Small pizzerias and village bakeries keep asking us for a floor-standing spiral dough mixer that they can afford. They make stiff dough in batches of up to 10 kg, several times a day, starting from loose flour in the bowl, and they take the dough out by hand. Bakers want the hook at 200 to 270 rpm and the bowl turning the same way at about a tenth of that, 20 to 27 rpm. Reckon on 30 N m at the hook for a stiff batch. One speed will do. They want to set up to 30 minutes and walk away, or let it run until they stop it.

It stands beside worktops, so with everything shut keep it under 900 mm high, 450 mm wide (cord aside) and 800 mm deep. Two people have to get it up a step, so 105 kg at most. It plugs into an ordinary 220 V, 50 Hz, 16 A socket. The room is warm and full of flour dust. The machine gets wiped every night and never hosed, and whatever touches the dough mustn't rust or flake.

On safety: nobody should be able to reach the hook while it turns, but the baker has to see the dough. Opening the guard must cut the power within the first 50 mm at its front edge, even if the switch contact has stuck. The machine must not start again by itself when the guard is closed or when the power comes back. We plan 2,000 a year and need to build it for about €500 in parts and labour.

## Design

**What a stiff batch does to the machine**

Ten kilograms of stiff dough starts as about 6.5 kg of flour, which fills 11 to 12 litres when loose. A bowl of 20.6 litres to the brim leaves room for the water and for dough that climbs. I size the parts for 12 kg of dough, and for 40 N m at the hook, which is a third above the brief's torque.

That torque also pushes sideways. Spread over the hook's lowest half turn at 39 mm radius, it adds up to 40 / 0.039 × 2/π = 650 N. The push turns with the hook, and it sizes the hook, the spindles and the bowl's drive.

**Hook at the back, head fixed**

The hook's axis stands 107.5 mm behind the bowl's centre. The bowl brings the dough to it, and a fixed 16 × 25 mm bar at the centre keeps the lump from turning with the hook. The coil passes the bar at 43 mm and the lower wall at about 15 mm.

A tilting head would free the bowl, but it needs a hinge, a lock and a drive that crosses the hinge. The dough is lifted out by hand anyway, so the head is welded to the column and the money is saved. The column stands 30 mm behind the turning rim, so that fingers are not drawn in.

A motor on top of the 649 mm head would reach 904 mm with its 255 mm body. It hangs in the column instead.

**From 1,400 rpm to two slow shafts**

Two geared motors would give both speeds directly, but the cost aim rules out a second motor and two gearboxes. One 1.1 kW motor drives both shafts.

A single chain stage to the hook does not fit. Even for 270 rpm a 19-tooth driver, about the fewest teeth for a chain at 1,400 rpm, needs a 99-tooth wheel, which with its chain reaches 154 mm from the hook's axis. The shaft that takes the drive down to the bowl is in the way: its near side is 141 mm from that axis. So two V-belts (60 to 140 mm) take the fast stage, and a 24 to 59 chain the next. Together they reduce 5.74 to 1, which gives 244 rpm.

Two more chains, 18 to 59 and 19 to 59, reduce 10.18 to 1 and turn the bowl at 24.0 rpm. Between them a transfer shaft runs down the column. The large belt pulley runs free on the same shaft, which saves a fourth shaft. The large sprockets of hook and transfer shaft are 183 mm across on centres 153.5 mm apart, so they lie at different heights.

The motor gives 1,100 / 146.6 = 7.5 N m, or 43 N m at the hook before losses. I expect about 36 N m after the bowl and the losses have taken their share.

**Spindles for a load that turns**

The 650 N acts 233 mm below the hook's lower bearing, and the bearings are 46 mm apart. The upper one therefore takes 650 × 233 / 46 = 3.3 kN and the lower one 3.9 kN. With the chains' pull the upper one sees up to about 4.8 kN. A 6206, rated at 19.5 kN, lasts (19.5 / 4.8)³ = 67 million turns at that, or 4,600 hours.

Because the load turns, a loose outer ring would creep in its housing, so the outer rings are pressed in as well. Both fits being tight, the bearings have C4 play. The bowl uses the same spindle, housing and bearings, which doubles the batch of each piece.

The transfer shaft's bearings sit 379 mm apart in two welded plates that will never line up exactly. They are self-aligning.

**The root of the hook**

Welded straight to its disc, a 25 mm rod would see 650 N × 190 mm / 1,534 mm³ = 80 MPa at the weld, too much for a weld in fatigue. A 20 mm rod would see nearly twice that. So the rod is 25 mm, and a 10 mm gusset ties the top of the coil to the disc. I estimate just under 50 MPa at the gusset's toe, against about 60 for a toe ground smooth and 45 for one left as welded. The grinding is therefore part of the design, and the hook needs an endurance test.

**Chains pulled from both ends**

The 650 N also acts on the bowl at a lever of 107.5 mm, which is 70 N m back and forth each hook turn. At times the dough drags the bowl ahead of its drive, and the bowl chain's tensioner roller then lies on the taut run. Its slide is 8 mm thick, and its pillar is welded to a 4 × 40 mm rib under the deck as well as to the deck itself.

**A folded frame**

Column and base could be cast. With 8 mm walls that would add about 25 kg and bring the machine to some 117 kg, over the limit. Folded steel, 3 mm in the column and 4 mm in the base, keeps it at about 92 kg and needs no patterns. The head floor is 6 mm plate, since it carries the hook's spindle.

**Guard and restart**

A closed steel lid would hide the dough, so the guard is welded from 8 and 6 mm stainless wire. Its arms turn in the head's sides, and a cam on each pivot turns with them. The left cam pushes a normally closed switch open as the guard rises. A switch that is merely released could stay shut with a stuck contact.

Behind the arms a hand could pass through the 76 mm between the bowl's rim and the head floor, and reach the hook. Two screens of 1.5 mm stainless sheet close this gap. They hang from the head floor, follow the rim from the arms round to the back and end 6 mm above it. Straight panels to the column would leave the corners behind the round bowl open from below, and panels that swing with the guard would hit its stop pins.

The guard switch, stop button, timer and start button lie in series with a contactor's coil, and an auxiliary contact bridges the start button. Any break drops the contactor, and only the start button brings it back.

**Making 2,000 a year**

- Frame: laser cut, folded, welded in a jig and powder coated. Each bend has an inside radius of one thickness.
- Bowl: stainless 304, spun in stages, which asks for the 40 mm corner and a flat floor.
- Hook and guard: bent from stainless rod and wire.
- Side screens: stainless 304, a strip rolled to the rim's curve and welded under a laser-cut flange. Left and right are the same piece.
- Spindle housings and large pulley: sand cast iron with cored bores.
- Spindles: forged with their flange, then turned and ground.
- Top cover: vacuum formed ABS, with 3 degrees of draft on its skirt. An injection mould of this size is hard to pay back at this volume.
- Bought: motor, bearings, seals, chains, belts, fan, timer, switches and contactor.

**Order of assembly**

Weld and coat the frame. Build both spindles and the transfer shaft on the bench. Screw in the spindles, lower the transfer shaft from above and slide its lower housing on from below. Fit the column's electrics, the motor and the belts, then bowl, hook, bar and side screens. Sprockets, tensioners and chains follow, then the guard and its switch, and last the wired top cover and the other covers.

**Check against the brief**

- Batch of 10 kg: met on volume, 20.6 litres against 12 of loose flour.
- Speeds: met, 244 (200 to 270) and 24.0 rpm (20 to 27), same direction.
- 30 N m at the hook: met by calculation, about 36 N m; to be tested.
- Timer: met, 60 minutes and a steady position.
- Size: met, 790 high, 406 wide and 699 mm deep, within 900, 450 and 800. The guard passes about 1,110 mm as it swings up, stands about 1,050 mm high when open and makes the depth about 730.
- Mass: met, about 92 kg of 105.
- Supply: met, 1.1 kW at 220 V, with an 8 A overload switch on the 16 A socket.
- Dough contact: met by bowl, hook and bar, all stainless 304. The nickelled flange and painted housing above the hook still need a stainless shield against climbing dough.
- Nightly wiping: not shown. The bowl's rolled rim is open underneath and must be closed, or proved to come clean.
- Dough in sight: met, through the gaps between the wires.
- Emptying by hand: to be tried with 10 kg, past the fixed head.
- Warm, dusty room: missed. Contactor and terminals lie open to the flour. A fan draws air past the motor; I expect the column some 20 K above the room, which is to be tested. The air inlet has no filter, so some flour comes in; it needs one before that test.
- Power cut within 50 mm: to be tested. With the switch set to touch its cam, the contact opens after about 10 mm and is forced open after about 40, but the bending of the guard's wires comes on top.
- No restart: met.
- Hook out of reach: missed. The screens close the sides behind the guard's arms, but the gaps at the hoop are about 40 to 60 mm, and about 25 mm stays open between the guard's rail and the head's cheeks. A market that asks for EN 453 needs a closed guard, and so does the brief. Clear polycarbonate must fill the gaps between the wires and reach up to the cheeks, and the 50 mm test must be run with its weight on the arms. The form of these panes, and a fixing that traps no dough, have to be worked out. The hook also runs on after the power is cut: its stopping time must be measured, and may call for a motor brake.
- Cost: not costed; parts and labour must be priced against €500. One motor, shared spindle parts, three equal large sprockets, the fixed head and the sheet frame serve it.

Weak spots that stay open: the hook clears the floor by 7.9 mm but the bowl's corner by only about 4, and less under load. How far 650 N bends it must be calculated, and the hook shortened if they could touch. The belts can be changed only after splitting chains, and the bowl's tensioner is reached from below. The weld of the transfer chain's tensioner pillar may pass its fatigue limit with a worn-out chain at peak load, so the pillar needs a brace. The endurance run needs such a chain and that load, and the weld must be inspected after it.

**Hands under the guard, flour on the contacts**

The guard has no damper and falls shut unless swung well back. It can hit a baker who is lifting dough out, so it needs a damper that brakes only the fall, sized for the weight of the closed guard and in place for the 50 mm test. This need is missed. The bare wires pull with about 3 N m at the pivots, and the panes come on top. The damper's size waits for their weight, and its place has to be found beside the cam and the stop pin.

Contactor and terminals have no box of their own inside the column. Flour that settles there can catch fire from a spark, so they and the overload switch need a dust-tight box, fitted before the column's temperature is tested. This need is missed too. Tight entries for the cord and the wires, a lid that opens with the motor in place, and the heat inside the box have to be worked out.

The model that follows has neither the clear panes nor the damper nor the box yet, and each of them holds up its release. It also still lacks the shield above the hook, the air filter and the pillar's brace.

design.py (build123d, millimetres) builds the pieces and their assembly, and ends with product, the parts list, where each made piece names the folder of its shop programs. Its other words: bodies: what moves as one, the first standing still; joins: how the copies of a body hold; joints: a tree, each at 0 in the pose drawn; holds_by: the pair that keeps a setting, or hand, or load; stops: copies that meet at the end of a range; couples: gears, screws, belts and cables; followers: pushed along until they touch; cables: drawn only; order: each copy with the way it comes from, and how far; show: about six seconds of the product at work; in_place: wound, tied or threaded where it sits; carries: the load of its use; yearly: how many are made in a year; spec: the ratings, loads, sizes and flows of such a product; tolerances: datums, sizes and fits that matter, by piece. Part 1 of 3:

FILE: design.py
"""Spiral dough mixer, 20 litres, with a fixed head. The bowl turns about x = y = 0."""
import math
from functools import cache

from build123d import *


CLEAR_M4, CLEAR_M5, CLEAR_M6, CLEAR_M8 = 4.5, 5.5, 6.6, 9
WASHER_T, LOCK_WASHER_T, SPRING_WASHER_T = 1.6, 1, 2  # ISO 7089 M6 and M8; DIN 6798 M5; DIN 6796 M8

# Frame: folded sheet, each bend with an inside radius of one thickness
FOOT_W, FOOT_H, FOOT_WALL, FOOT_X = 45, 45, 8, 131
BASE_W, BASE_H, BASE_FRONT, BASE_T = 330, 140, -107, 4
BASE_LIP = 60
RIB_H, RIB_PLAY, RIB_CORNER = 40, 0.5, 8  # across the deck's underside; it carries the pillar of the bowl chain's tensioner
REAR = 498
COLUMN_W, COLUMN_H, WALL_T = 310, 345, 3
COLUMN_FRONT = 223  # 30 behind the turning rim, so that no finger is drawn in
COLUMN_LIP = 25
HEAD_W, HEAD_H, HEAD_FRONT, NOSE_W, CHEEK_ANGLE = 320, 119, -42, 200, 28
HEAD_SEAM_Y, FLOOR_T = 245, 6
BASE_TOP = FOOT_H + BASE_H
HEAD_Z = BASE_TOP + COLUMN_H
FLOOR_TOP, HEAD_TOP = HEAD_Z + FLOOR_T, HEAD_Z + HEAD_H
FEET = [(x, y) for y in (BASE_FRONT + 37, REAR - 37) for x in (-FOOT_X, FOOT_X)]

# Sheet covers
PLATE_T, BOTTOM_W, REAR_COVER_W, REAR_COVER_H = 1.2, 250, 304, 370  # the rear cover laps over column, base and head
CLINCH_HOLE = 6.4  # for self-clinching nuts M5
BOTTOM_SCREWS = [(x, y) for y in (-20, 195, 410) for x in (-112, 112)]
REAR_COVER_Z = BASE_TOP + COLUMN_H / 2
REAR_SCREWS = [(x, z) for z in (-150, 0, 150) for x in (-141, 141)]
LOUVRE_L, LOUVRE_W, LOUVRE_H, LOUVRE_PITCH, LOUVRE_COUNT, LOUVRE_BANKS = 60, 10, 5, (75, 20), (3, 4), (-65, 100)
TRAY_W, TRAY_FRONT, TRAY_BACK, TRAY_H, TRAY_SCREWS = 200, -30, 62, 70, [(-70, -12), (70, -12)]  # it keeps the wires' slack off the chains

# Top cover and controls
COVER_T, SKIRT_GAP, SKIRT_H, SKIRT_DRAFT, LEDGE_W, LEDGE_R, BLEND_R = 2.5, 2, 18, 3, 7.5, 5, 3
HOOD_H, HOOD_R, FRONT_LEAN, CHEEK_LEAN, SIDE_LEAN = 139, 9, 25, 13, 20
REAR_LEAN, ROOF_SLOPE = 15, 10
HOOD_INSET = LEDGE_W - SKIRT_GAP - COVER_T
COVER_SCREW_Y, COVER_SCREW_DROP, RIVET_NUT_D, RIVET_NUT_HEAD = (150, 440), 8, 7, 1.5
COVER_HOLE, COVER_SLEEVE_L = 8, 4  # sleeves keep the screws from crushing the skirt
PANEL_W, PANEL_TOP_W, PANEL_H, PANEL_T, PANEL_R, PANEL_UP = 185, 173, 126, 1, 6, 15
BUTTON_UP, BUTTON_PITCH, BUTTON_HOLE, BUTTON_STROKE = 35, 60, 22.5, 3  # IEC 60947-5-1 hole for 22 mm units
DIAL_UP, DIAL_R, DIAL_SWEEP, DIAL_ON, TICKS, TICK_W, TICK_DEPTH = 78, 24.5, 270, 45, 31, 0.6, 0.3
TIMER_HOLE, TIMER_SHAFT, TIMER_FLAT = 10.5, 6, 4.5  # the timer's M10 bush and 6 mm D-shaft
PEG_D, PEG_HOLE, PEG_UP = 3, 3.3, 18  # its peg against turning
EARTH_PLATE_W, EARTH_PLATE_H, PLATE_STUDS = 160, 100, [(-55, 85), (55, 85)]  # behind the panel; it earths buttons and timer
PANEL_STACK = PANEL_T + COVER_T + PLATE_T
KNOB_SKIRT_D, KNOB_SKIRT_H, KNOB_D, KNOB_H, KNOB_WALL, KNOB_FLUTES, KNOB_LIFT = 44, 4, 34, 21, 2, 8, 1.5
CAP_D, CAP_T = 27, 1
KNOB_BOSS, KNOB_ROOF, KNOB_SCREW_Z, KNOB_NUT_Y = 10, KNOB_H - CAP_T - KNOB_WALL, 12, 6.5

# Bowl, hook and breaker bar
BOWL_D, BOWL_H, BOWL_T, BOWL_CORNER, BOWL_TAPER, BEAD_R, BEAD_CURL = 360, 215, 1.5, 40, 2, 6.5, 270
RING_D, RING_T, CARRIER_D, CARRIER_T = 250, 12, 246, 8
RING_BORE, RING_PCD = 190, 220
HOOK_Y, HOOK_R, HOOK_PITCH, HOOK_TURNS = 107.5, 39, 150, 1.25
HOOK_ROD, HOOK_TIP = 25, 5
HOOK_DROP, HOOK_BEND_R, HOOK_SUNK, DISC_T, DISC_LOBE = 52, 30, 2, 12, 50
GUSSET_T, GUSSET_L, GUSSET_ANGLE, GUSSET_OUT, GUSSET_SLOPE = 10, 55, 20, 5, 32  # it ties the top of the coil to the disc
GUSSET_HOLLOW_R, GUSSET_NOSE = 30, 4  # its free edge runs out along the coil; the weld round the nose is ground into the rod
HOOK_RISE = math.atan(HOOK_PITCH / (2 * math.pi * HOOK_R))
HOOK_SHANK = (HOOK_R, -HOOK_BEND_R * (1 - math.sin(HOOK_RISE)))
BAR_W, BAR_DEPTH, BAR_L, BAR_R = 16, 25, 273, 2
BAR_PLATE_W, BAR_PLATE_D, BAR_PLATE_T, BAR_SCREW_X = 90, 50, 10, 30

# Guard
WIRE_D, GUARD_BAR_D, WIRE_BEND_R = 8, 6, 14
HOOP_R, HOOP_Y, HOOP_Z, RAIL_Y, RAIL_Z, RAIL_W, ARM_Y, ARM_TAIL = 186, -5, 469, -57, 524, 250, 55, 35
BAR_ANGLES = (0, 14, 28, 42, 56, 72, 88)  # where the bars meet the hoop, from the front
BAR_ALONG = (0, 31, 62, 93, 124, 166, 208)  # where they meet the rail, from its middle
PIVOT_Y, PIVOT_Z, PIVOT_D, PIVOT_END, PIN_Y, PIN_D = 290, 606, 20, 203, 125, 12
PIN_Z = PIVOT_Z - (WIRE_D + PIN_D) / 2
JOURNAL_D, BUSH_D, BUSH_L, PIVOT_FLAT, PIVOT_PLAY = 14, 16, 8, 1.5, 0.3
GUARD_SWING, STOP_LEVER = 135, 28  # the open guard leans back on its stops
CAM_D, CAM_T, CAM_PLAY, CAM_HEEL = 30, 10, 0.2, 6
CAM_R, CAM_LIFT, CAM_RAMP, CAM_DWELL = 40, 3, 30, 150  # the lobe forces the switch open as the guard rises, and holds it so
PIVOT_X = HEAD_W / 2 + 1 + PIVOT_PLAY
CAM_X = HEAD_W / 2 + 1 - BUSH_L - PIVOT_PLAY - CAM_T / 2
SWITCH_T, SWITCH_ROLLER, SWITCH_TRAVEL, SWITCH_SET = 17.5, 10, 5, 3  # it opens at 0.5, and by force at 2.2; set in slots
SWITCH_HOLES = [(38, -12.7), (38, 12.7)]  # Z-type microswitch, from its roller
ROLLER_OUT = CAM_R - CAM_LIFT + SWITCH_ROLLER / 2

# Side screens: fixed under the head, they follow the bowl's rim from the guard's arms round to the back
SCREEN_R, SCREEN_T, SCREEN_GAP, SCREEN_FLANGE_W, SCREEN_FLANGE_T = 188, 1.5, 6, 18, 6
SCREEN_SPAN, SCREEN_HOLE, SCREEN_AT = 70.8, 12, (54.5, 125.5)  # degrees; the screws sit this far to each side of a screen's middle

# Spindles of hook and bowl, measured from the housing's outer end
SPINDLE_BORE, SPINDLE_D, SPINDLE_BEARING_W = 62, 30, 16  # bearing 6206, with C4 play since both its rings are tight
HOUSING_PRESS = 0.024  # the middle of 62 N7: the dough's drag turns with the hook, and would make a loose outer ring creep
SEAL_D, SEAL_W = 40, 8  # shaft seal 40 x 62 x 8; its land is also the bearing's shoulder
HOUSING_D, HOUSING_L, HOUSING_FLANGE_D, HOUSING_FLANGE_T, HOUSING_PROUD, HOUSING_PCD = 78, 80, 122, 12, 20, 100
BACKING_T, BACKING_PLAY = 4, 1  # a ring clamps the deck against the whole flange of the bowl's housing
FLANGE_D, FLANGE_T, FLANGE_GAP, FLANGE_PCD, SPIGOT_D, SPIGOT_H = 80, 12, 2, 56, 25, 3
BEARING_Z = (SEAL_W + 1, HOUSING_L - SEAL_W - 1 - SPINDLE_BEARING_W)
SPINDLE_SPACER_L = BEARING_Z[1] - BEARING_Z[0] - SPINDLE_BEARING_W
SLEEVE_Z, SLEEVE_L, STACK_L, END_GAP = BEARING_Z[1] + SPINDLE_BEARING_W, 17, 45, 2
STACK_Z, FLANGE_FACE = SLEEVE_Z + SLEEVE_L, -FLANGE_GAP - FLANGE_T
SPINDLE_END = STACK_Z + STACK_L - END_GAP
SHAFT_D, SHAFT_PLAY, END_TAP, END_WASHER_T = 25, 0.02, 20, 3
BEARING_PRESS = 0.012  # on each bearing ring that turns, or has no shoulder
KEY_W, KEY_H, KEY_SUNK, KEY_PROUD = 8, 7, 4, 3.3  # DIN 6885 A, and its keyways' depths in shaft and hub
KEY_LONG, KEY_SHORT, KEY_FROM_END = 36, 18, 3
SPINDLE_KEY_Z = SPINDLE_END - KEY_FROM_END - KEY_LONG / 2
HOOK_HOUSING_Z, BOWL_HOUSING_Z = HEAD_Z - HOUSING_PROUD, BASE_TOP + HOUSING_PROUD
DISC_TOP, CARRIER_Z = HOOK_HOUSING_Z + FLANGE_FACE, BOWL_HOUSING_Z - FLANGE_FACE
BOWL_Z = CARRIER_Z + CARRIER_T + RING_T

# Transfer shaft
TRANSFER_Y, TRANSFER_D, SHAFT_FILLET, SPACER_D, SPACER_L = 261, 32, 0.8, 32, 20
CUP_BORE, CUP_BEARING_W = 52, 18  # self-aligning bearing 2205; the upper one carries the shaft's weight, the lower one floats
WHEEL_BORE, WHEEL_BEARING_W = 47, 12  # bearing 6005, with C3 play
CLIP_T, CLIP_GROOVE_D, CLIP_GROOVE_W = 2, 55, 2.15  # retaining ring DIN 472 for a 52 mm bore
CUP_D, CUP_DEPTH, CUP_LIP, CUP_FLANGE_D, CUP_FLANGE_T, CUP_PCD = 62, 24, 4, 90, 10, 78
CUP_SEAT = CUP_LIP - CUP_DEPTH
TAIL_Z, STACK_TOP = BOWL_HOUSING_Z - STACK_Z, HOOK_HOUSING_Z + STACK_Z + STACK_L
LOWER_BEARING_Z, UPPER_BEARING_Z = TAIL_Z + SPACER_L, FLOOR_TOP + CUP_SEAT
SPACER_Z = [UPPER_BEARING_Z + CUP_BEARING_W + k * (SPACER_L + WHEEL_BEARING_W) for k in range(3)]
WHEEL_Z = SPACER_Z[0] + SPACER_L

# Chains 06B-1 and their sprockets, to ISO 606
CHAIN_PITCH, ROLLER_D, TOOTH_W, LINK_H, CHAIN_W = 9.525, 6.35, 5.3, 8.2, 11
WHEEL_TEETH, LARGE_TEETH, HOOK_TEETH, TAIL_TEETH = 24, 59, 18, 19
HUB_D, HUB_L, WEB_PCD = 42, 25, 140
SHORT_HUB_L = STACK_L - HUB_L
WHEEL_SEAT_D, WHEEL_HUB_D, WHEEL_PRESS = 58, 62, 0.06
WHEEL_RELIEF = 1  # the pulley grips only between the bearings, and so leaves them their play
WHEEL_TEETH_UP = HOOK_HOUSING_Z + STACK_Z - WHEEL_Z
BOWL_CHAIN_Z = TAIL_Z - TOOTH_W / 2
SHAFT_ENDS = (TAIL_Z - HUB_L + END_GAP, STACK_TOP - END_GAP)
SHAFT_KEY_Z = (SHAFT_ENDS[0] + KEY_FROM_END + KEY_SHORT / 2, SHAFT_ENDS[1] - KEY_FROM_END - KEY_SHORT / 2)

# Tensioners: on the slack run of each chain a roller, whose slide is clamped to a pillar of the frame
# When the dough drags the bowl on, the rollers of bowl and transfer chain lie on the taut run
SHOES = [(65, 110), (-55, 110), (44, 190)]  # with a new hook, transfer and bowl chain, from the large sprocket toward the small one
SHOE_D, SHOE_H, SHOE_PRESS = 40, 20, 0.08
SHOE_BORE, POST_PIN_D, SHOE_BEARING_W = 28, 12, 8  # bearing 6001
POST_D, POST_NECK, POST_PLAY = 16, 6, 0.3
POST_L = POST_NECK + SHOE_H + POST_PLAY
SLIDE_W, SLIDE_T, SLIDE_SET, SLIDE_SLACKEN, SLIDE_TIGHTEN = 24, 8, 45, 10, 30  # from roller to pillar as drawn, and the travel from there
PILLAR_D, PILLAR_L = 20, 81.5
PILLAR_TOP = FLOOR_TOP + PILLAR_L

# Motor (IEC frame 90, flange B14) and V-belts (grooves to ISO 4183, section SPZ)
MOTOR_Y, MOTOR_SHAFT_D, MOTOR_SHAFT_L, MOTOR_SPIGOT, MOTOR_PCD, MOTOR_FLANGE_D = 390, 24, 50, 95, 115, 140
MOTOR_PLATE_W, MOTOR_PLATE_D, MOTOR_TRAVEL = 204, 120, 40  # half the travel to fit the belts, half to tighten them
PLATE_SCREWS = [(x, y) for y in (-30, 30) for x in (-88, 88)]
SMALL_PULLEY, LARGE_PULLEY, PULLEY_W, PULLEY_WEB, PULLEY_RIM, PULLEY_HUB_D = 60, 140, 28, 8, 7, 78
GROOVE_W, GROOVE_ABOVE, GROOVE_BELOW, GROOVE_Z = 8.5, 2, 9, (8, 20)
MOTOR_HUB_D, MOTOR_HUB_L = 48, 11

# Places of the electrics
CONTACTOR_AT, TERMINALS_AT, GROMMET_AT = (-120, 435), (-115, 335), (-130, 300)
EARTH_STUDS = [(-75, 320), (-50, 320), (-25, 320)]  # one each for the cord, the panel and the motor
CONTACTOR_HOLES, TERMINAL_HOLES = (-43, 43), (-20, 20)
GLAND_AT, OVERLOAD_AT, GROMMET_HOLE = (335, 75), (440, 160), 16
CORD_D, CORD_BEND_R, GLAND_L = 9, 54, 25  # the cord leaves its gland straight, and hangs in a bend of six diameters
WALL_CLIPS, TRAY_CLIP, CABLE_CLIP_D, CABLE_CLIP_OUT = [(222, 22), (105, 22)], (-80, 25), 13, 13
FAN_AT, FAN_W, FAN_T, FAN_PITCH = (400, 265), 120, 25, 105  # it draws air in at the louvres, past the motor and out at the side
GRILLE_D, GRILLE_SLOT, GRILLE_PITCH = 112, 5, 10


def tan(degrees):
    return math.tan(math.radians(degrees))


def cos(degrees):
    return math.cos(math.radians(degrees))


def sin(degrees):
    return math.sin(math.radians(degrees))


def circle_of(pcd, count, start=45, at=(0, 0)):
    return [(at[0] + pcd / 2 * cos(start + 360 * k / count), at[1] + pcd / 2 * sin(start + 360 * k / count)) for k in range(count)]


def chamfered(profile):
    """The corners (r, z) of a closed profile. A third number chamfers its corner; a negative one is a fillet's radius, and stays."""
    points = []
    for before, corner, after in zip(profile[-1:] + profile[:-1], profile, profile[1:] + profile[:1]):
        here, size = Vector(corner[:2]), sum(corner[2:])
        points += [tuple(here + (Vector(p[:2]) - here).normalized() * size)[:2] for p in (before, after)] if size > 0 else [corner]
    return points


UPRIGHT = (Align.CENTER, Align.CENTER, Align.MIN)
HANGING = (Align.CENTER, Align.CENTER, Align.MAX)


def turned(profile):
    with BuildPart() as part:
        with BuildSketch(Plane.XZ) as section:
            Polygon(*[p[:2] for p in chamfered(profile)], align=None)
            for r, z, radius in (p for p in chamfered(profile) if p[2:]):
                fillet(section.vertices().sort_by_distance((r, z))[0], -radius)
        revolve(axis=Axis.Z)
    return part.part


def ring(outer, bore, length, edge=0.5):
    return [(bore / 2, 0, edge), (outer / 2, 0, edge), (outer / 2, length, edge), (bore / 2, length, edge)]


def folded(line, thickness, width):
    """A strip whose outside follows the line, turning left at each bend."""
    with BuildPart() as part:
        with BuildSketch():
            with BuildLine():
                FilletPolyline(*line, radius=2 * thickness)
                offset(amount=thickness, side=Side.LEFT)
            make_face()
        extrude(amount=width, dir=(0, 0, 1))
    return part.part


def holes(plane, diameter, points, depth=None):
    """Holes square to the plane: through a wall, or tapped to a depth with the core drilled beyond."""
    with Locations(plane), Locations(*points):
        if depth is None:
            Cylinder(diameter / 2, 30, mode=Mode.SUBTRACT)
        else:
            core, drilled = 0.42 * diameter, depth + 4
            add(turned([(0, 0), (0, -drilled - 0.3 * diameter), (core, -drilled), (core, -depth), (diameter / 2, -depth), (diameter / 2, 0)]), mode=Mode.SUBTRACT)


def slots(plane, width, travel, points, angle=90):
    with BuildSketch(plane) as sketch, Locations(*points):
        SlotCenterToCenter(travel, width, rotation=angle)
    extrude(sketch.sketch, amount=15, both=True, mode=Mode.SUBTRACT)


def shaft_keyway(diameter, length, z):
    with BuildSketch(Plane.YZ.offset(diameter / 2 - KEY_SUNK)) as slot:
        with Locations((0, z)):
            SlotOverall(length, KEY_W, rotation=90)
    extrude(slot.sketch, amount=KEY_H, mode=Mode.SUBTRACT)


def hub_keyway(bore):
    Box(bore / 2 + KEY_PROUD, KEY_W, 200, align=(Align.MIN, Align.CENTER, Align.CENTER), mode=Mode.SUBTRACT)


# ---------------------------------------------------------------- Frame

def head_outline(front=0, cheek=0, side=0, rear=0):
    """The head's plan, anticlockwise from the right front corner, with each face moved inward."""
    y, x = HEAD_FRONT + front, HEAD_W / 2 - side
    nose = NOSE_W / 2 + front * tan(CHEEK_ANGLE) - cheek / cos(CHEEK_ANGLE)
    right = [(nose, y), (x, y + (x - nose) / tan(CHEEK_ANGLE)), (x, REAR - rear)]
    return right + [(-x, y) for x, y in reversed(right)]


def pitch_radius(teeth):
    return CHAIN_PITCH / 2 / sin(180 / teeth)


HEAD_PLAN = head_outline()
BASE_LINE = [(BASE_W / 2 - BASE_LIP, 0), (BASE_W / 2, 0), (BASE_W / 2, BASE_H), (-BASE_W / 2, BASE_H), (-BASE_W / 2, 0), (BASE_LIP - BASE_W / 2, 0)]
BASE_L, BASE_SECTION = REAR - BASE_FRONT - 2 * BASE_T, Plane.XZ.offset(BASE_T - REAR)
RIGHT_COLUMN_LINE = [(0, COLUMN_FRONT), (COLUMN_W / 2, COLUMN_FRONT), (COLUMN_W / 2, REAR), (COLUMN_W / 2 - COLUMN_LIP, REAR)]
LEFT_COLUMN_LINE = [(-x, y) for x, y in reversed(RIGHT_COLUMN_LINE)]
NOSE_LINE = [(-HEAD_W / 2, HEAD_SEAM_Y), *HEAD_PLAN[4:], *HEAD_PLAN[:2], (HEAD_W / 2, HEAD_SEAM_Y)]
BACK_LINE = [(HEAD_W / 2, HEAD_SEAM_Y), *HEAD_PLAN[2:4], (-HEAD_W / 2, HEAD_SEAM_Y)]
TRAY_LINE, TRAY_SECTION = [(TRAY_FRONT, 0), (TRAY_BACK, 0), (TRAY_BACK, TRAY_H)], Plane.YZ.offset(-TRAY_W / 2)
SIDES = (-1, 1)
OPEN_STOP = Vector(PIVOT_Y, PIVOT_Z) + Vector(STOP_LEVER, -CAM_HEEL - PIN_D / 2).rotate(Axis.Z, -GUARD_SWING)
SWITCH_SCREWS = [(PIVOT_Y + ROLLER_OUT + y, PIVOT_Z + z) for y, z in SWITCH_HOLES]
FAN_SCREWS = [(x * FAN_PITCH / 2, y * FAN_PITCH / 2) for x in SIDES for y in SIDES]
CONTACTOR_SCREWS = [(CONTACTOR_AT[0], CONTACTOR_AT[1] + y) for y in CONTACTOR_HOLES]
TERMINAL_SCREWS = [(TERMINALS_AT[0], TERMINALS_AT[1] + y) for y in TERMINAL_HOLES]
CUP_SCREWS = circle_of(CUP_PCD, 4, at=(0, TRANSFER_Y))
SEAT_PLAY = 0.3  # of a housing in its laser-cut hole


def make_base():
    top = Plane.XY.offset(BASE_H)
    with BuildPart() as part:
        add(BASE_SECTION * folded(BASE_LINE, BASE_T, BASE_L))
        holes(top, HOUSING_D + SEAT_PLAY, [(0, 0)])
        holes(top, CLEAR_M8, circle_of(HOUSING_PCD, 4))
        holes(top, CUP_D + SEAT_PLAY, [(0, TRANSFER_Y)])
        holes(top, CLEAR_M6, CUP_SCREWS)
        holes(top, 4, CONTACTOR_SCREWS + TERMINAL_SCREWS)
        holes(top, 5, EARTH_STUDS)
        holes(Plane.XY, CLEAR_M8, FEET)
        holes(Plane.XY, 4, BOTTOM_SCREWS)
    return part.part


def make_base_end():
    with BuildPart() as part:
        with BuildSketch():
            RectangleRounded(BASE_W, BASE_H, 2 * BASE_T)
        extrude(amount=BASE_T)
    return part.part


def make_deck_rib():
    with BuildPart() as part:
        with BuildSketch() as side:
            Rectangle(BASE_W - 2 * (BASE_T + RIB_PLAY), RIB_H, align=(Align.CENTER, Align.MAX))
            chamfer(side.vertices().group_by(Axis.Y)[-1], RIB_CORNER)
        extrude(amount=BASE_T)
    return part.part

def column_half(line, side):
    with BuildPart() as part:
        add(folded(line, WALL_T, COLUMN_H))
        holes(Plane.XZ.offset(-REAR), CLINCH_HOLE, [(x, COLUMN_H / 2 + z) for x, z in REAR_SCREWS if x * side > 0])
    return part.part


def make_right_column():
    return column_half(RIGHT_COLUMN_LINE, 1)


def make_left_column():
    wall = Plane.YZ.offset(-COLUMN_W / 2)
    fan = wall.shift_origin(wall.from_local_coords(FAN_AT))
    with BuildPart() as part:
        add(column_half(LEFT_COLUMN_LINE, -1))
        holes(wall, 16.5, [GLAND_AT])
        holes(wall, TIMER_HOLE, [OVERLOAD_AT])
        holes(fan, CLEAR_M4, FAN_SCREWS)
        for y in range(0, GRILLE_D // 2, GRILLE_PITCH):
            slots(fan, GRILLE_SLOT, round(math.sqrt((GRILLE_D - GRILLE_SLOT) ** 2 - 4 * y ** 2)), {(-y, 0), (y, 0)})
    return part.part

def make_head_floor():
    with BuildPart() as part:
        with BuildSketch() as plan:
            Polygon(*head_outline(*[WALL_T] * 4), align=None)
            fillet(plan.vertices(), WALL_T)
            with Locations((0, MOTOR_Y)):
                SlotCenterToCenter(MOTOR_TRAVEL, MOTOR_FLANGE_D + 2, rotation=90, mode=Mode.SUBTRACT)
        extrude(amount=FLOOR_T)
        holes(Plane.XY, HOUSING_D + SEAT_PLAY, [(0, HOOK_Y)])
        holes(Plane.XY, CLEAR_M8, circle_of(HOUSING_PCD, 4, at=(0, HOOK_Y)))
        holes(Plane.XY, CLEAR_M8, [(s * BAR_SCREW_X, 0) for s in SIDES])
        holes(Plane.XY, CUP_D + SEAT_PLAY, [(0, TRANSFER_Y)])
        holes(Plane.XY, CLEAR_M6, CUP_SCREWS)
        holes(Plane.XY, 6, [(x, MOTOR_Y + y) for x, y in PLATE_SCREWS])
        holes(Plane.XY, GROMMET_HOLE, [GROMMET_AT])
        holes(Plane.XY, CLEAR_M5, [p for turn in SCREEN_AT for p in screen_holes(turn)])
    return part.part


def make_head_nose():
    with BuildPart() as part:
        add(folded(NOSE_LINE, WALL_T, HEAD_H))
        for side in SIDES:
            wall = Plane.YZ.offset(side * HEAD_W / 2)
            holes(wall, CLEAR_M6, [(PIN_Y, PIN_Z - HEAD_Z)])
            holes(wall, RIVET_NUT_D, [(COVER_SCREW_Y[0], HEAD_H - COVER_SCREW_DROP)])
        holes(Plane.YZ.offset(-HEAD_W / 2), CLEAR_M5, WALL_CLIPS)
    return part.part


def make_head_back():
    with BuildPart() as part:
        add(folded(BACK_LINE, WALL_T, HEAD_H))
        for side in SIDES:
            wall = Plane.YZ.offset(side * HEAD_W / 2)
            holes(wall, BUSH_D, [(PIVOT_Y, PIVOT_Z - HEAD_Z)])
            holes(wall, CLEAR_M6, [(OPEN_STOP.X, OPEN_STOP.Y - HEAD_Z)])
            holes(wall, RIVET_NUT_D, [(COVER_SCREW_Y[1], HEAD_H - COVER_SCREW_DROP)])
        slots(Plane.YZ.offset(-HEAD_W / 2), CLEAR_M4, SWITCH_SET, [(y, z - HEAD_Z) for y, z in SWITCH_SCREWS], angle=0)
    return part.part


PILLAR = [(0, -PILLAR_L), (PILLAR_D / 2, -PILLAR_L, 0.5), (PILLAR_D / 2, 0, 0.5), (0, 0)]


def make_pillar():
    with BuildPart() as part:
        add(turned(PILLAR))
        holes(Plane.XY, 8, [(0, 0)], END_TAP)
    return part.part


def make_wire_tray():
    with BuildPart() as part:
        add(TRAY_SECTION * folded(TRAY_LINE, PLATE_T, TRAY_W))
        holes(Plane.XY, CLEAR_M8, TRAY_SCREWS)
        holes(Plane.XY, CLEAR_M5, [TRAY_CLIP])
    return part.part


def make_foot():
    with BuildPart() as part:
        with BuildSketch():
            RectangleRounded(FOOT_W, FOOT_W, 3)
        extrude(amount=-FOOT_H, taper=1)
        with BuildSketch(Plane.XY.offset(-FOOT_H)):
            RectangleRounded(FOOT_W - 2 * FOOT_WALL, FOOT_W - 2 * FOOT_WALL, 4)
        extrude(amount=FOOT_H - FOOT_WALL, taper=1, mode=Mode.SUBTRACT)
        Hole(CLEAR_M8 / 2)
    return part.part


def make_bottom_cover():
    with BuildPart() as part:
        with BuildSketch() as plan:
            with Locations((0, (BASE_FRONT + REAR) / 2)):
                Rectangle(BOTTOM_W, BASE_L - 4)
            with Locations(*FEET):
                Rectangle(FOOT_W + 6, 2 * FOOT_W - 20, mode=Mode.SUBTRACT)
            fillet(plan.vertices(), 3)
        extrude(amount=PLATE_T)
        holes(Plane.XY, CLEAR_M4, BOTTOM_SCREWS)
    return part.part


def make_rear_cover():
    hood = Plane.XZ.offset(LOUVRE_W / 2)
    with BuildPart() as louvre:
        with BuildSketch(Plane.YZ):
            Polygon((-LOUVRE_W / 2, 0), (LOUVRE_W / 2, 0), (-LOUVRE_W / 2, LOUVRE_H), align=None)
        extrude(amount=LOUVRE_L / 2, both=True)
        with BuildSketch(hood):
            Trapezoid(LOUVRE_L, LOUVRE_H, 45, align=(Align.CENTER, Align.MIN))
        extrude(amount=-LOUVRE_W, mode=Mode.INTERSECT)
    with BuildPart() as part:
        Box(REAR_COVER_W, REAR_COVER_H, PLATE_T, align=UPRIGHT)
        for z, mode in ((PLATE_T, Mode.ADD), (0, Mode.SUBTRACT)):
            with Locations(*[(0, y, z) for y in LOUVRE_BANKS]), GridLocations(*LOUVRE_PITCH, *LOUVRE_COUNT):
                add(louvre.part, mode=mode)
        holes(Plane.XY, CLEAR_M5, REAR_SCREWS)
    return part.part


# ---------------------------------------------------------------- Top cover and controls

FACE = Plane(origin=(0, HEAD_FRONT + HOOD_INSET, COVER_T), x_dir=(1, 0, 0), z_dir=(0, -cos(FRONT_LEAN), sin(FRONT_LEAN)))
BUTTONS = [(x * BUTTON_PITCH, BUTTON_UP) for x in (-1, 0, 1)]
COVER_SCREW_X = HEAD_W / 2 + RIVET_NUT_HEAD + COVER_SLEEVE_L


def cover_body(inset, below=0):
    """The cover's outside, or with an inset of one wall the room in it. z = 0 is the head's top edge."""
    leans = (FRONT_LEAN, CHEEK_LEAN, SIDE_LEAN, REAR_LEAN)
    hem, ledge = COVER_T - SKIRT_H - below, COVER_T - inset
    with BuildPart() as hood:
        for z in (-5, HOOD_H + 10):
            with BuildSketch(Plane.XY.offset(COVER_T + z)):
                Polygon(*head_outline(*[HOOD_INSET + z * tan(a) + inset / cos(a) for a in leans]), align=None)
        loft(ruled=True)
        ridge = (0, HEAD_FRONT + HOOD_INSET + HOOD_H * tan(FRONT_LEAN), COVER_T + HOOD_H)
        split(bisect_by=Plane(ridge, z_dir=(0, sin(ROOF_SLOPE), cos(ROOF_SLOPE))).offset(-inset), keep=Keep.BOTTOM)
        fillet(hood.edges().filter_by(lambda e: e.center().Z > 10), HOOD_R - inset)
    with BuildPart() as part:
        for z in (hem, ledge):
            with BuildSketch(Plane.XY.offset(z)):
                Polygon(*head_outline(*[inset - SKIRT_GAP - COVER_T - (COVER_T - z) * tan(SKIRT_DRAFT)] * 4), align=None)
        loft(ruled=True)
        fillet(part.edges().group_by(Axis.Z)[1], HOOD_R - inset)
        fillet(part.edges().group_by(Axis.Z)[-1], LEDGE_R - inset)
        add(hood.part)
        foot = part.faces().filter_by(Plane.XY).sort_by(Axis.Z)[1].inner_wires()[0]
        fillet(foot.edges(), BLEND_R + inset)
    return part.part


def make_top_cover():
    with BuildPart() as part:
        add(cover_body(0))
        add(cover_body(COVER_T, below=1), mode=Mode.SUBTRACT)
        holes(FACE, BUTTON_HOLE, [(x, PANEL_UP + y) for x, y in BUTTONS])
        holes(FACE, TIMER_HOLE, [(0, PANEL_UP + DIAL_UP)])
        holes(FACE, PEG_HOLE, [(0, PANEL_UP + DIAL_UP + PEG_UP)])
        for side in SIDES:
            holes(Plane.YZ.offset(side * (COVER_SCREW_X + 10)), COVER_HOLE, [(y, -COVER_SCREW_DROP) for y in COVER_SCREW_Y])
    return part.part


def dial_ticks():
    """Two minutes a tick, every fifth one long, and one for steady running."""
    with BuildSketch() as ticks:
        for k, angle in [(0, -DIAL_ON)] + [(k, k * DIAL_SWEEP / (TICKS - 1)) for k in range(TICKS)]:
            with Locations(Pos(0, DIAL_UP) * Rot(0, 0, -angle) * Pos(0, DIAL_R)):
                Rectangle(TICK_W, 1.2 if k % 5 else 3, align=(Align.CENTER, Align.MIN))
    return ticks.sketch


def make_control_panel():
    with BuildPart() as part:
        with BuildSketch() as plan:
            Polygon((-PANEL_W / 2, 0), (PANEL_W / 2, 0), (PANEL_TOP_W / 2, PANEL_H), (-PANEL_TOP_W / 2, PANEL_H), align=None)
            fillet(plan.vertices(), PANEL_R)
        extrude(amount=PANEL_T)
        holes(Plane.XY, BUTTON_HOLE, BUTTONS)
        holes(Plane.XY, TIMER_HOLE, [(0, DIAL_UP)])
        extrude(Pos(0, 0, PANEL_T) * dial_ticks(), amount=TICK_DEPTH, dir=(0, 0, -1), mode=Mode.SUBTRACT)
    return part.part


def make_earth_plate():
    with BuildPart() as part:
        with BuildSketch(), Locations((0, PANEL_H / 2)):
            RectangleRounded(EARTH_PLATE_W, EARTH_PLATE_H, PANEL_R)
        extrude(amount=PLATE_T)
        holes(Plane.XY, BUTTON_HOLE, BUTTONS)
        holes(Plane.XY, TIMER_HOLE, [(0, DIAL_UP)])
        holes(Plane.XY, PEG_HOLE, [(0, DIAL_UP + PEG_UP)])
        holes(Plane.XY, 5, PLATE_STUDS)
    return part.part


def knob_moulding():
    grip, top = KNOB_D / 2, KNOB_D / 2 - 1
    with BuildPart() as part:
        add(turned([(0, 0), (KNOB_SKIRT_D / 2, 0), (KNOB_SKIRT_D / 2, 2), (grip, KNOB_SKIRT_H), (top, KNOB_H, 0.6),
                    (CAP_D / 2 + 0.15, KNOB_H), (CAP_D / 2 + 0.1, KNOB_H - CAP_T), (0, KNOB_H - CAP_T)]))
        with Locations((0, 0, KNOB_SKIRT_H + 0.5)), PolarLocations(grip + 9, KNOB_FLUTES, start_angle=180 / KNOB_FLUTES):
            Cone(10, 11.2, KNOB_H, align=UPRIGHT, mode=Mode.SUBTRACT)
        with Locations((0, grip + 0.5, 2)):  # the pointer
            Box(0.8, 6, KNOB_SKIRT_H, align=(Align.CENTER, Align.MIN, Align.MIN), mode=Mode.SUBTRACT)
        add(knob_hollow(), mode=Mode.SUBTRACT)
    return part.part


def make_knob():
    with BuildPart() as part:
        add(knob_moulding())
        with Locations(Plane.XZ), Locations((0, KNOB_SCREW_Z)):
            Cylinder(1.6, KNOB_D, align=UPRIGHT, mode=Mode.SUBTRACT)
    return part.part


def knob_hollow():
    """The room round the boss, its bore, and the pocket for the set screw's nut."""
    wall, roof = KNOB_D / 2 - KNOB_WALL - 0.5, Plane.XY.offset(KNOB_ROOF)
    with BuildPart() as part:
        add(turned([(0, 0), (wall, 0), (wall - 1, KNOB_ROOF, -1), (0, KNOB_ROOF)]))
        with BuildSketch(roof):
            Circle(TIMER_SHAFT / 2 + 1.8)
            with Locations((0, 1.6 - KNOB_NUT_Y)):
                RectangleRounded(9, 6.6, 1)
        extrude(amount=-KNOB_BOSS, taper=0.6, mode=Mode.SUBTRACT)
        with BuildSketch(roof):
            add(d_shaft(0.05))
            with Locations((0, -KNOB_NUT_Y)):
                Rectangle(5.6, 2.5, align=(Align.CENTER, Align.MIN))
        extrude(amount=-KNOB_BOSS, taper=-0.6)
    return part.part


def d_shaft(play=0):
    with BuildSketch() as section:
        Circle((TIMER_SHAFT + play) / 2)
        split(bisect_by=Plane.XZ.offset(TIMER_FLAT - TIMER_SHAFT / 2), keep=Keep.BOTTOM)
    return section.sketch


def make_knob_cap():
    with BuildPart() as part:
        Cylinder(CAP_D / 2, CAP_T, align=UPRIGHT)
    return part.part


# ---------------------------------------------------------------- Bowl, hook and breaker bar

def bowl_line():
    """The bowl's inside, from the middle of its floor to the end of its rolled rim."""
    wall = (BOWL_H - BEAD_R * (1 - sin(BOWL_TAPER)) - BOWL_T - BOWL_CORNER * (1 - sin(BOWL_TAPER))) / cos(BOWL_TAPER)
    flat = BOWL_D / 2 - wall * sin(BOWL_TAPER) - BOWL_CORNER * cos(BOWL_TAPER)
    with BuildLine() as line:
        floor = Line((0, BOWL_T), (flat, BOWL_T))
        corner = JernArc(floor @ 1, floor % 1, BOWL_CORNER, 90 - BOWL_TAPER)
        side = PolarLine(corner @ 1, wall, 90 - BOWL_TAPER)
        JernArc(side @ 1, side % 1, BEAD_R, -BEAD_CURL)
    return line.wire()


def make_bowl():
    line = bowl_line()
    with BuildPart() as part:
        with BuildSketch(Plane.XZ):
            with BuildLine():
                add(line)
                offset(amount=BOWL_T, side=Side.RIGHT)
            make_face()
        revolve(axis=Axis.Z)
    return part.part


def make_bowl_ring():
    with BuildPart() as part:
        Cylinder(RING_D / 2, RING_T, align=UPRIGHT)
        Hole(RING_BORE / 2)
        holes(Plane.XY, 8, circle_of(RING_PCD, 4))
    return part.part


def make_bowl_carrier():
    with BuildPart() as part:
        Cylinder(CARRIER_D / 2, CARRIER_T, align=UPRIGHT)
        holes(Plane.XY, SPIGOT_D + 0.2, [(0, 0)])
        holes(Plane.XY, CLEAR_M8, [(x, -y) for x, y in DISC_SCREWS])
        holes(Plane.XY, CLEAR_M8, circle_of(RING_PCD, 4))
    return part.part


def make_hook():
    """A left-hand helix under an upright shank. z = 0 is the top of the hook's disc."""
    with BuildPart() as part:
        with BuildLine() as path:
            coil = Helix(HOOK_PITCH, HOOK_PITCH * HOOK_TURNS, HOOK_R, lefthand=True, mode=Mode.PRIVATE)
            coil = coil.moved(Pos(0, 0, -HOOK_DROP - HOOK_PITCH * HOOK_TURNS) * Rot(0, 0, 360 * HOOK_TURNS))
            add(coil)
            knee = TangentArc(coil @ 1, (*HOOK_SHANK, HOOK_BEND_R * math.cos(HOOK_RISE) - HOOK_DROP), tangent=coil % 1)
            Line(knee @ 1, (*HOOK_SHANK, -HOOK_SUNK))
        with BuildSketch(Plane(coil @ 0, z_dir=coil % 0)):
            Circle(HOOK_ROD / 2)
        sweep(path=path.wire(), is_frenet=True)
        chamfer(part.faces().filter_by(GeomType.PLANE).edges(), HOOK_TIP)
    return part.part


DISC_SCREWS = circle_of(FLANGE_PCD, 3, 65)
GUSSET_WAY = Pos(*HOOK_SHANK) * Rot(0, 0, 90 + GUSSET_ANGLE)


def make_hook_gusset():
    """Its edge lies along the shank, round the knee and down the coil. x = 0 is the shank's axis, y = 0 the disc's top."""
    edge = HOOK_ROD / 2
    knee = -HOOK_DROP - HOOK_SHANK[1] * math.tan(HOOK_RISE) + edge * tan(45 - GUSSET_SLOPE / 2) + 0.2
    toe = knee - (GUSSET_L - edge) * tan(GUSSET_SLOPE)
    with BuildPart() as part:
        with BuildSketch() as side:
            with BuildLine():
                seam = Polyline((GUSSET_L, -DISC_T - GUSSET_NOSE), (GUSSET_L, -DISC_T), (edge, -DISC_T), (edge, knee), (GUSSET_L, toe), (GUSSET_L, toe + GUSSET_NOSE))
                RadiusArc(seam @ 1, seam @ 0, GUSSET_HOLLOW_R)
            make_face()
            fillet(side.vertices().sort_by_distance((edge, knee))[0], HOOK_BEND_R - edge)
        extrude(amount=GUSSET_T / 2, both=True)
    return part.part


def make_hook_disc():
    lobe = GUSSET_L - GUSSET_T
    with BuildPart() as part:
        with BuildSketch() as plan:
            Circle(FLANGE_D / 2)
            with Locations(GUSSET_WAY * Pos(lobe / 2, 0)):
                SlotCenterToCenter(lobe, DISC_LOBE)
            fillet(plan.vertices().filter_by(lambda v: abs(math.hypot(v.X, v.Y) - FLANGE_D / 2) < 0.01), 15)
        extrude(amount=-DISC_T)
        holes(Plane.XY, HOOK_ROD + 0.3, [HOOK_SHANK])
        holes(Plane.XY, CLEAR_M8, DISC_SCREWS)
        Cylinder(SPIGOT_D / 2 + 0.05, SPIGOT_H + 1, align=HANGING, mode=Mode.SUBTRACT)
    return part.part


def make_breaker_bar():
    with BuildPart() as part:
        with BuildSketch():
            RectangleRounded(BAR_W, BAR_DEPTH, BAR_R)
        extrude(amount=-BAR_L)
    return part.part


def make_bar_plate():
    with BuildPart() as part:
        with BuildSketch():
            RectangleRounded(BAR_PLATE_W, BAR_PLATE_D, 8)
        extrude(amount=BAR_PLATE_T)
        holes(Plane.XY, 8, [(s * BAR_SCREW_X, 0) for s in SIDES])
    return part.part


# ---------------------------------------------------------------- Guard

RAIL_CORNER = Vector(RAIL_W / 2, RAIL_Y)
RAIL_WING = Vector(HOOP_R, ARM_Y) - RAIL_CORNER
RAIL_END = Vector(HOOP_R, ARM_Y) - RAIL_WING.normalized() * WIRE_D / 2
RAIL_LINE = [(-RAIL_END.X, RAIL_END.Y), (-RAIL_W / 2, RAIL_Y), (RAIL_W / 2, RAIL_Y), (RAIL_END.X, RAIL_END.Y)]
ARM_LINE = [(0, HOOP_Z - WIRE_D / 2 - PIVOT_Z), (0, 0), (PIVOT_Y + ARM_TAIL - ARM_Y, 0)]


@cache
def rail_path():
    return FilletPolyline(*RAIL_LINE, radius=WIRE_BEND_R, mode=Mode.PRIVATE)


@cache
def hoop_path():
    leg = ARM_Y - WIRE_D / 2
    left, right = (-HOOP_R, HOOP_Y), (HOOP_R, HOOP_Y)
    return Wire([Edge.make_line((-HOOP_R, leg), left), Edge.make_three_point_arc(left, (0, HOOP_Y - HOOP_R), right), Edge.make_line(right, (HOOP_R, leg))])


def bent_wire(path):
    with BuildPart() as part:
        with BuildSketch(Plane(path @ 0, z_dir=path % 0)):
            Circle(WIRE_D / 2)
        sweep(path=path)
    return part.part


def make_guard_hoop():
    return bent_wire(hoop_path())


def make_guard_rail():
    return bent_wire(rail_path())


def make_guard_arm():
    return bent_wire(FilletPolyline(*ARM_LINE, radius=WIRE_BEND_R))

@cache
def bar_seat(k):
    """The place, length and mitres of the k-th bar from the middle. Each end lies flat against its wire."""
    on_rail = 0.5 + BAR_ALONG[k] / rail_path().length
    ends = [Vector(HOOP_R * sin(BAR_ANGLES[k]), HOOP_Y - HOOP_R * cos(BAR_ANGLES[k]), HOOP_Z), rail_path() @ on_rail + Vector(0, 0, RAIL_Z)]
    wires = [Vector(cos(BAR_ANGLES[k]), sin(BAR_ANGLES[k])), rail_path() % on_rail]
    way = (ends[1] - ends[0]).normalized()
    across = way.cross(wires[0] + wires[1]).cross(way).normalized()
    mitres = [round(math.degrees(math.atan(way.dot(wire) / across.dot(wire)))) for wire in wires]
    low, high = (end + way * side * WIRE_D / 2 / cos(mitre) for end, side, mitre in zip(ends, (1, -1), mitres))
    return Plane((low + high) / 2, x_dir=across, z_dir=way), round((high - low).length - 0.1, 1), mitres


def bar_planes(k):
    right = bar_seat(k)[0]
    origin, x_dir, z_dir = ((-v.X, v.Y, v.Z) for v in (right.origin, right.x_dir, right.z_dir))
    return [Plane(origin, x_dir, z_dir), right] if k else [right]


@cache
def make_guard_bar(k):
    _, length, mitres = bar_seat(k)
    with BuildPart() as part:
        Cylinder(GUARD_BAR_D / 2, length + 2 * GUARD_BAR_D)
        for side, mitre in zip(SIDES, mitres):
            split(bisect_by=Plane((0, 0, side * length / 2), z_dir=(-side * sin(mitre), 0, side * cos(mitre))), keep=Keep.BOTTOM)
    return part.part


JOURNAL_R, FLAT_L = JOURNAL_D / 2 - 0.03, CAM_T + 2
JOURNAL_L, PIVOT_L, ARM_HOLE_Z = PIVOT_X - CAM_X - CAM_T / 2 + FLAT_L, PIVOT_END - PIVOT_X, HOOP_R - PIVOT_X
PIVOT = [(0, -JOURNAL_L), (JOURNAL_R, -JOURNAL_L, 0.5), (JOURNAL_R, 0), (PIVOT_D / 2, 0, 0.5), (PIVOT_D / 2, PIVOT_L, 1), (0, PIVOT_L)]

PIN_L, PIN_TAP = PIVOT_END - HEAD_W / 2, 14
PIN = [(0, 0), (PIN_D / 2, 0, 0.3), (PIN_D / 2, PIN_L, 1), (0, PIN_L)]


def make_pivot():
    with BuildPart() as part:
        add(turned(PIVOT))
        holes(Plane.YZ, WIRE_D + 0.2, [(0, ARM_HOLE_Z)])
        with Locations((0, 0, PIVOT_L)):
            Hole(3, PIVOT_L - ARM_HOLE_Z)
        with Locations((JOURNAL_D / 2 - PIVOT_FLAT, 0, -JOURNAL_L)):
            Box(JOURNAL_D, JOURNAL_D, FLAT_L, align=(Align.MIN, Align.CENTER, Align.MIN), mode=Mode.SUBTRACT)
    return part.part


def make_stop_pin():
    with BuildPart() as part:
        add(turned(PIN))
        holes(-Plane.XY, 6, [(0, 0)], PIN_TAP)
    return part.part


def make_cam():
    """With the guard shut the switch's roller, on +x, just meets the ramp. The set screw draws the hole's flat onto the pivot's."""
    touch = Vector(ROLLER_OUT, 0) - Vector(SWITCH_ROLLER / 2, 0).rotate(Axis.Z, -CAM_RAMP)
    ramp = [(touch.X + (y - touch.Y) * tan(CAM_RAMP), y) for y in (-CAM_HEEL, 2 * CAM_R)]
    with BuildSketch() as hole:
        Circle((JOURNAL_D + CAM_PLAY) / 2)
        split(bisect_by=Plane.YZ.offset(JOURNAL_D / 2 - PIVOT_FLAT), keep=Keep.BOTTOM)
    with BuildPart() as part:
        with BuildSketch() as plan:
            Circle(CAM_R)
            Polygon((0, -CAM_HEEL), *ramp, (4 * CAM_R * cos(CAM_DWELL), 4 * CAM_R * sin(CAM_DWELL)), (0, 0), align=None, mode=Mode.INTERSECT)
            Circle(CAM_D / 2)
            fillet(plan.vertices(), 2)
            add(hole.sketch, mode=Mode.SUBTRACT)
        extrude(amount=CAM_T / 2, both=True)
        with Locations(Plane.YZ):
            Cylinder(3, CAM_D, align=HANGING, mode=Mode.SUBTRACT)
    return part.part


def screen_holes(turn=0):
    radius = SCREEN_R - SCREEN_FLANGE_W / 2
    return [(radius * cos(turn + a), radius * sin(turn + a)) for a in (-SCREEN_HOLE, SCREEN_HOLE)]


def screen_arc(width, high):
    """A piece of a ring about the bowl's axis, with its middle on +x."""
    x, y = 2 * SCREEN_R * cos(SCREEN_SPAN / 2), 2 * SCREEN_R * sin(SCREEN_SPAN / 2)
    with BuildPart() as part:
        with BuildSketch():
            Circle(SCREEN_R)
            Circle(SCREEN_R - width, mode=Mode.SUBTRACT)
            Polygon((0, 0), (x, -y), (x, y), align=None, mode=Mode.INTERSECT)
        extrude(amount=high)
    return part.part


SCREEN_H = HEAD_Z - SCREEN_FLANGE_T - BOWL_Z - BOWL_H - SCREEN_GAP


def make_side_screen():
    return screen_arc(SCREEN_T, SCREEN_H)


def make_screen_flange():
    with BuildPart() as part:
        add(screen_arc(SCREEN_FLANGE_W, SCREEN_FLANGE_T))
        holes(Plane.XY, 5, screen_holes())
    return part.part


# ---------------------------------------------------------------- Spindles and transfer shaft

KEYED_R, SEAT_R, SPINDLE_SEAT_R = (SHAFT_D - SHAFT_PLAY) / 2, (SHAFT_D + BEARING_PRESS) / 2, (SPINDLE_D + BEARING_PRESS) / 2
SPINDLE = [(0, FLANGE_FACE - SPIGOT_H), (SPIGOT_D / 2, FLANGE_FACE - SPIGOT_H, 0.8), (SPIGOT_D / 2, FLANGE_FACE), (FLANGE_D / 2, FLANGE_FACE, 1),
           (FLANGE_D / 2, -FLANGE_GAP, 0.5), (SEAL_D / 2, -FLANGE_GAP, -1.5), (SEAL_D / 2, BEARING_Z[0], 1), (SPINDLE_SEAT_R, BEARING_Z[0]),
           (SPINDLE_SEAT_R, STACK_Z - 2, 1), (KEYED_R, STACK_Z - 2), (KEYED_R, SPINDLE_END, 1), (0, SPINDLE_END)]
SHOULDERS = (BEARING_Z[0] + SPINDLE_BEARING_W, BEARING_Z[1] - 0.3)  # the first ring is pressed home; the spacer stops the second short, so neither is preloaded
HOUSING_SEAT_R = (SPINDLE_BORE - HOUSING_PRESS) / 2
HOUSING = [(SPINDLE_BORE / 2, 0, 1), (HOUSING_D / 2, 0, 1), (HOUSING_D / 2, HOUSING_PROUD - HOUSING_FLANGE_T), (HOUSING_FLANGE_D / 2, HOUSING_PROUD - HOUSING_FLANGE_T, 1),
           (HOUSING_FLANGE_D / 2, HOUSING_PROUD, 0.5), (HOUSING_D / 2, HOUSING_PROUD), (HOUSING_D / 2, HOUSING_L, 1), (SPINDLE_BORE / 2, HOUSING_L, 1),
           (SPINDLE_BORE / 2, HOUSING_L - SEAL_W), (HOUSING_SEAT_R, SLEEVE_Z), (HOUSING_SEAT_R, SHOULDERS[1]), (SPINDLE_BORE / 2 - 3, SHOULDERS[1]),
           (SPINDLE_BORE / 2 - 3, SHOULDERS[0]), (HOUSING_SEAT_R, SHOULDERS[0]), (HOUSING_SEAT_R, BEARING_Z[0]), (SPINDLE_BORE / 2, SEAL_W)]
SPINDLE_SPACER = ring(SPINDLE_D + 8, SPINDLE_D + 0.2, SPINDLE_SPACER_L)
SLEEVE = ring(SEAL_D, SPINDLE_D + 0.06, SLEEVE_L, 0.6)
SPACER = ring(SPACER_D, SHAFT_D + 0.2, SPACER_L)
TRANSFER_SHOULDERS = (LOWER_BEARING_Z + CUP_BEARING_W, UPPER_BEARING_Z)
TRANSFER_SEATS = ((LOWER_BEARING_Z - 2, TRANSFER_SHOULDERS[0]), (TRANSFER_SHOULDERS[1], SPACER_Z[2] + 2))
TRANSFER_SHAFT = [(0, SHAFT_ENDS[0]), (KEYED_R, SHAFT_ENDS[0], 1), (KEYED_R, TRANSFER_SEATS[0][0] - 1), (SEAT_R, TRANSFER_SEATS[0][0]),
                  (SEAT_R, TRANSFER_SHOULDERS[0], -SHAFT_FILLET), (TRANSFER_D / 2, TRANSFER_SHOULDERS[0], 0.5),
                  (TRANSFER_D / 2, TRANSFER_SHOULDERS[1], 0.5), (SEAT_R, TRANSFER_SHOULDERS[1], -SHAFT_FILLET),
                  (SEAT_R, TRANSFER_SEATS[1][1]), (KEYED_R, TRANSFER_SEATS[1][1] + 1), (KEYED_R, SHAFT_ENDS[1], 1), (0, SHAFT_ENDS[1])]
CUP = [(CUP_BORE / 2 - 3, -CUP_DEPTH), (CUP_D / 2, -CUP_DEPTH, 1), (CUP_D / 2, 0), (CUP_FLANGE_D / 2, 0, 0.5), (CUP_FLANGE_D / 2, CUP_FLANGE_T, 0.5),
       (CUP_BORE / 2, CUP_FLANGE_T, 1), (CUP_BORE / 2, CUP_SEAT), (CUP_BORE / 2 - 3, CUP_SEAT)]
BARREL_DEPTH = BASE_TOP - BASE_T - LOWER_BEARING_Z + CUP_LIP
BARREL = [(CUP_BORE / 2, -BARREL_DEPTH, 1), (CUP_D / 2, -BARREL_DEPTH, 1), (CUP_D / 2, -CUP_FLANGE_T), (CUP_FLANGE_D / 2, -CUP_FLANGE_T, 0.5),
          (CUP_FLANGE_D / 2, 0, 0.5), (CUP_D / 2, 0), (CUP_D / 2, BASE_T, 0.5), (CUP_BORE / 2, BASE_T, 1)]
CLIP_Z = CUP_SEAT + CUP_BEARING_W + 0.1


def make_spindle():
    with BuildPart() as part:
        add(turned(SPINDLE))
        shaft_keyway(SHAFT_D, KEY_LONG, SPINDLE_KEY_Z)
        holes(Plane.XY.offset(SPINDLE_END), 8, [(0, 0)], END_TAP)
        holes(Plane.XY.offset(-FLANGE_GAP), 8, DISC_SCREWS)
    return part.part


def make_spindle_housing():
    with BuildPart() as part:
        add(turned(HOUSING))
        holes(Plane.XY.offset(HOUSING_PROUD), 8, circle_of(HOUSING_PCD, 4))
    return part.part


def make_backing_ring():
    with BuildPart() as part:
        Cylinder(HOUSING_FLANGE_D / 2, BACKING_T, align=UPRIGHT)
        Hole((HOUSING_D + BACKING_PLAY) / 2)
        holes(Plane.XY, CLEAR_M8, circle_of(HOUSING_PCD, 4))
    return part.part


def make_spindle_spacer():
    return turned(SPINDLE_SPACER)


def make_seal_sleeve():
    return turned(SLEEVE)


def make_shaft_spacer():
    return turned(SPACER)


def make_transfer_shaft():
    with BuildPart() as part:
        add(turned(TRANSFER_SHAFT))
        for z in SHAFT_KEY_Z:
            shaft_keyway(SHAFT_D, KEY_SHORT, z)
        holes(Plane.XY.offset(SHAFT_ENDS[1]), 8, [(0, 0)], END_TAP)
        holes(-Plane.XY.offset(SHAFT_ENDS[0]), 8, [(0, 0)], END_TAP)
    return part.part


def make_bearing_cup():
    with BuildPart() as part:
        add(turned(CUP))
        with Locations((0, 0, CLIP_Z)):
            Cylinder(CLIP_GROOVE_D / 2, CLIP_GROOVE_W, align=UPRIGHT, mode=Mode.SUBTRACT)
        holes(Plane.XY, 6, circle_of(CUP_PCD, 4))
    return part.part


def make_bearing_barrel():
    with BuildPart() as part:
        add(turned(BARREL))
        holes(Plane.XY, 6, circle_of(CUP_PCD, 4))
    return part.part


# ---------------------------------------------------------------- Sprockets and pulleys

def tip_radius(teeth):
    return round(CHAIN_PITCH * (0.5 + 1 / tan(180 / teeth))) / 2


def tooth_gap(teeth, inset=0):
    """One gap to ISO 606, about its roller's centre and open toward +x: flank, seat, flank."""
    seat, flank, half = 0.505 * ROLLER_D + 0.06, 0.12 * ROLLER_D * (teeth + 2), 65 - 45 / teeth
    with BuildLine() as gap:
        root = CenterArc((0, 0), seat - inset, 180 - half, 2 * half)
        JernArc(root @ 1, root % 1, flank + inset, -math.degrees(0.7 * CHAIN_PITCH / flank))
        JernArc(root @ 0, -(root % 0), flank + inset, math.degrees(0.7 * CHAIN_PITCH / flank))
    return gap.wire()
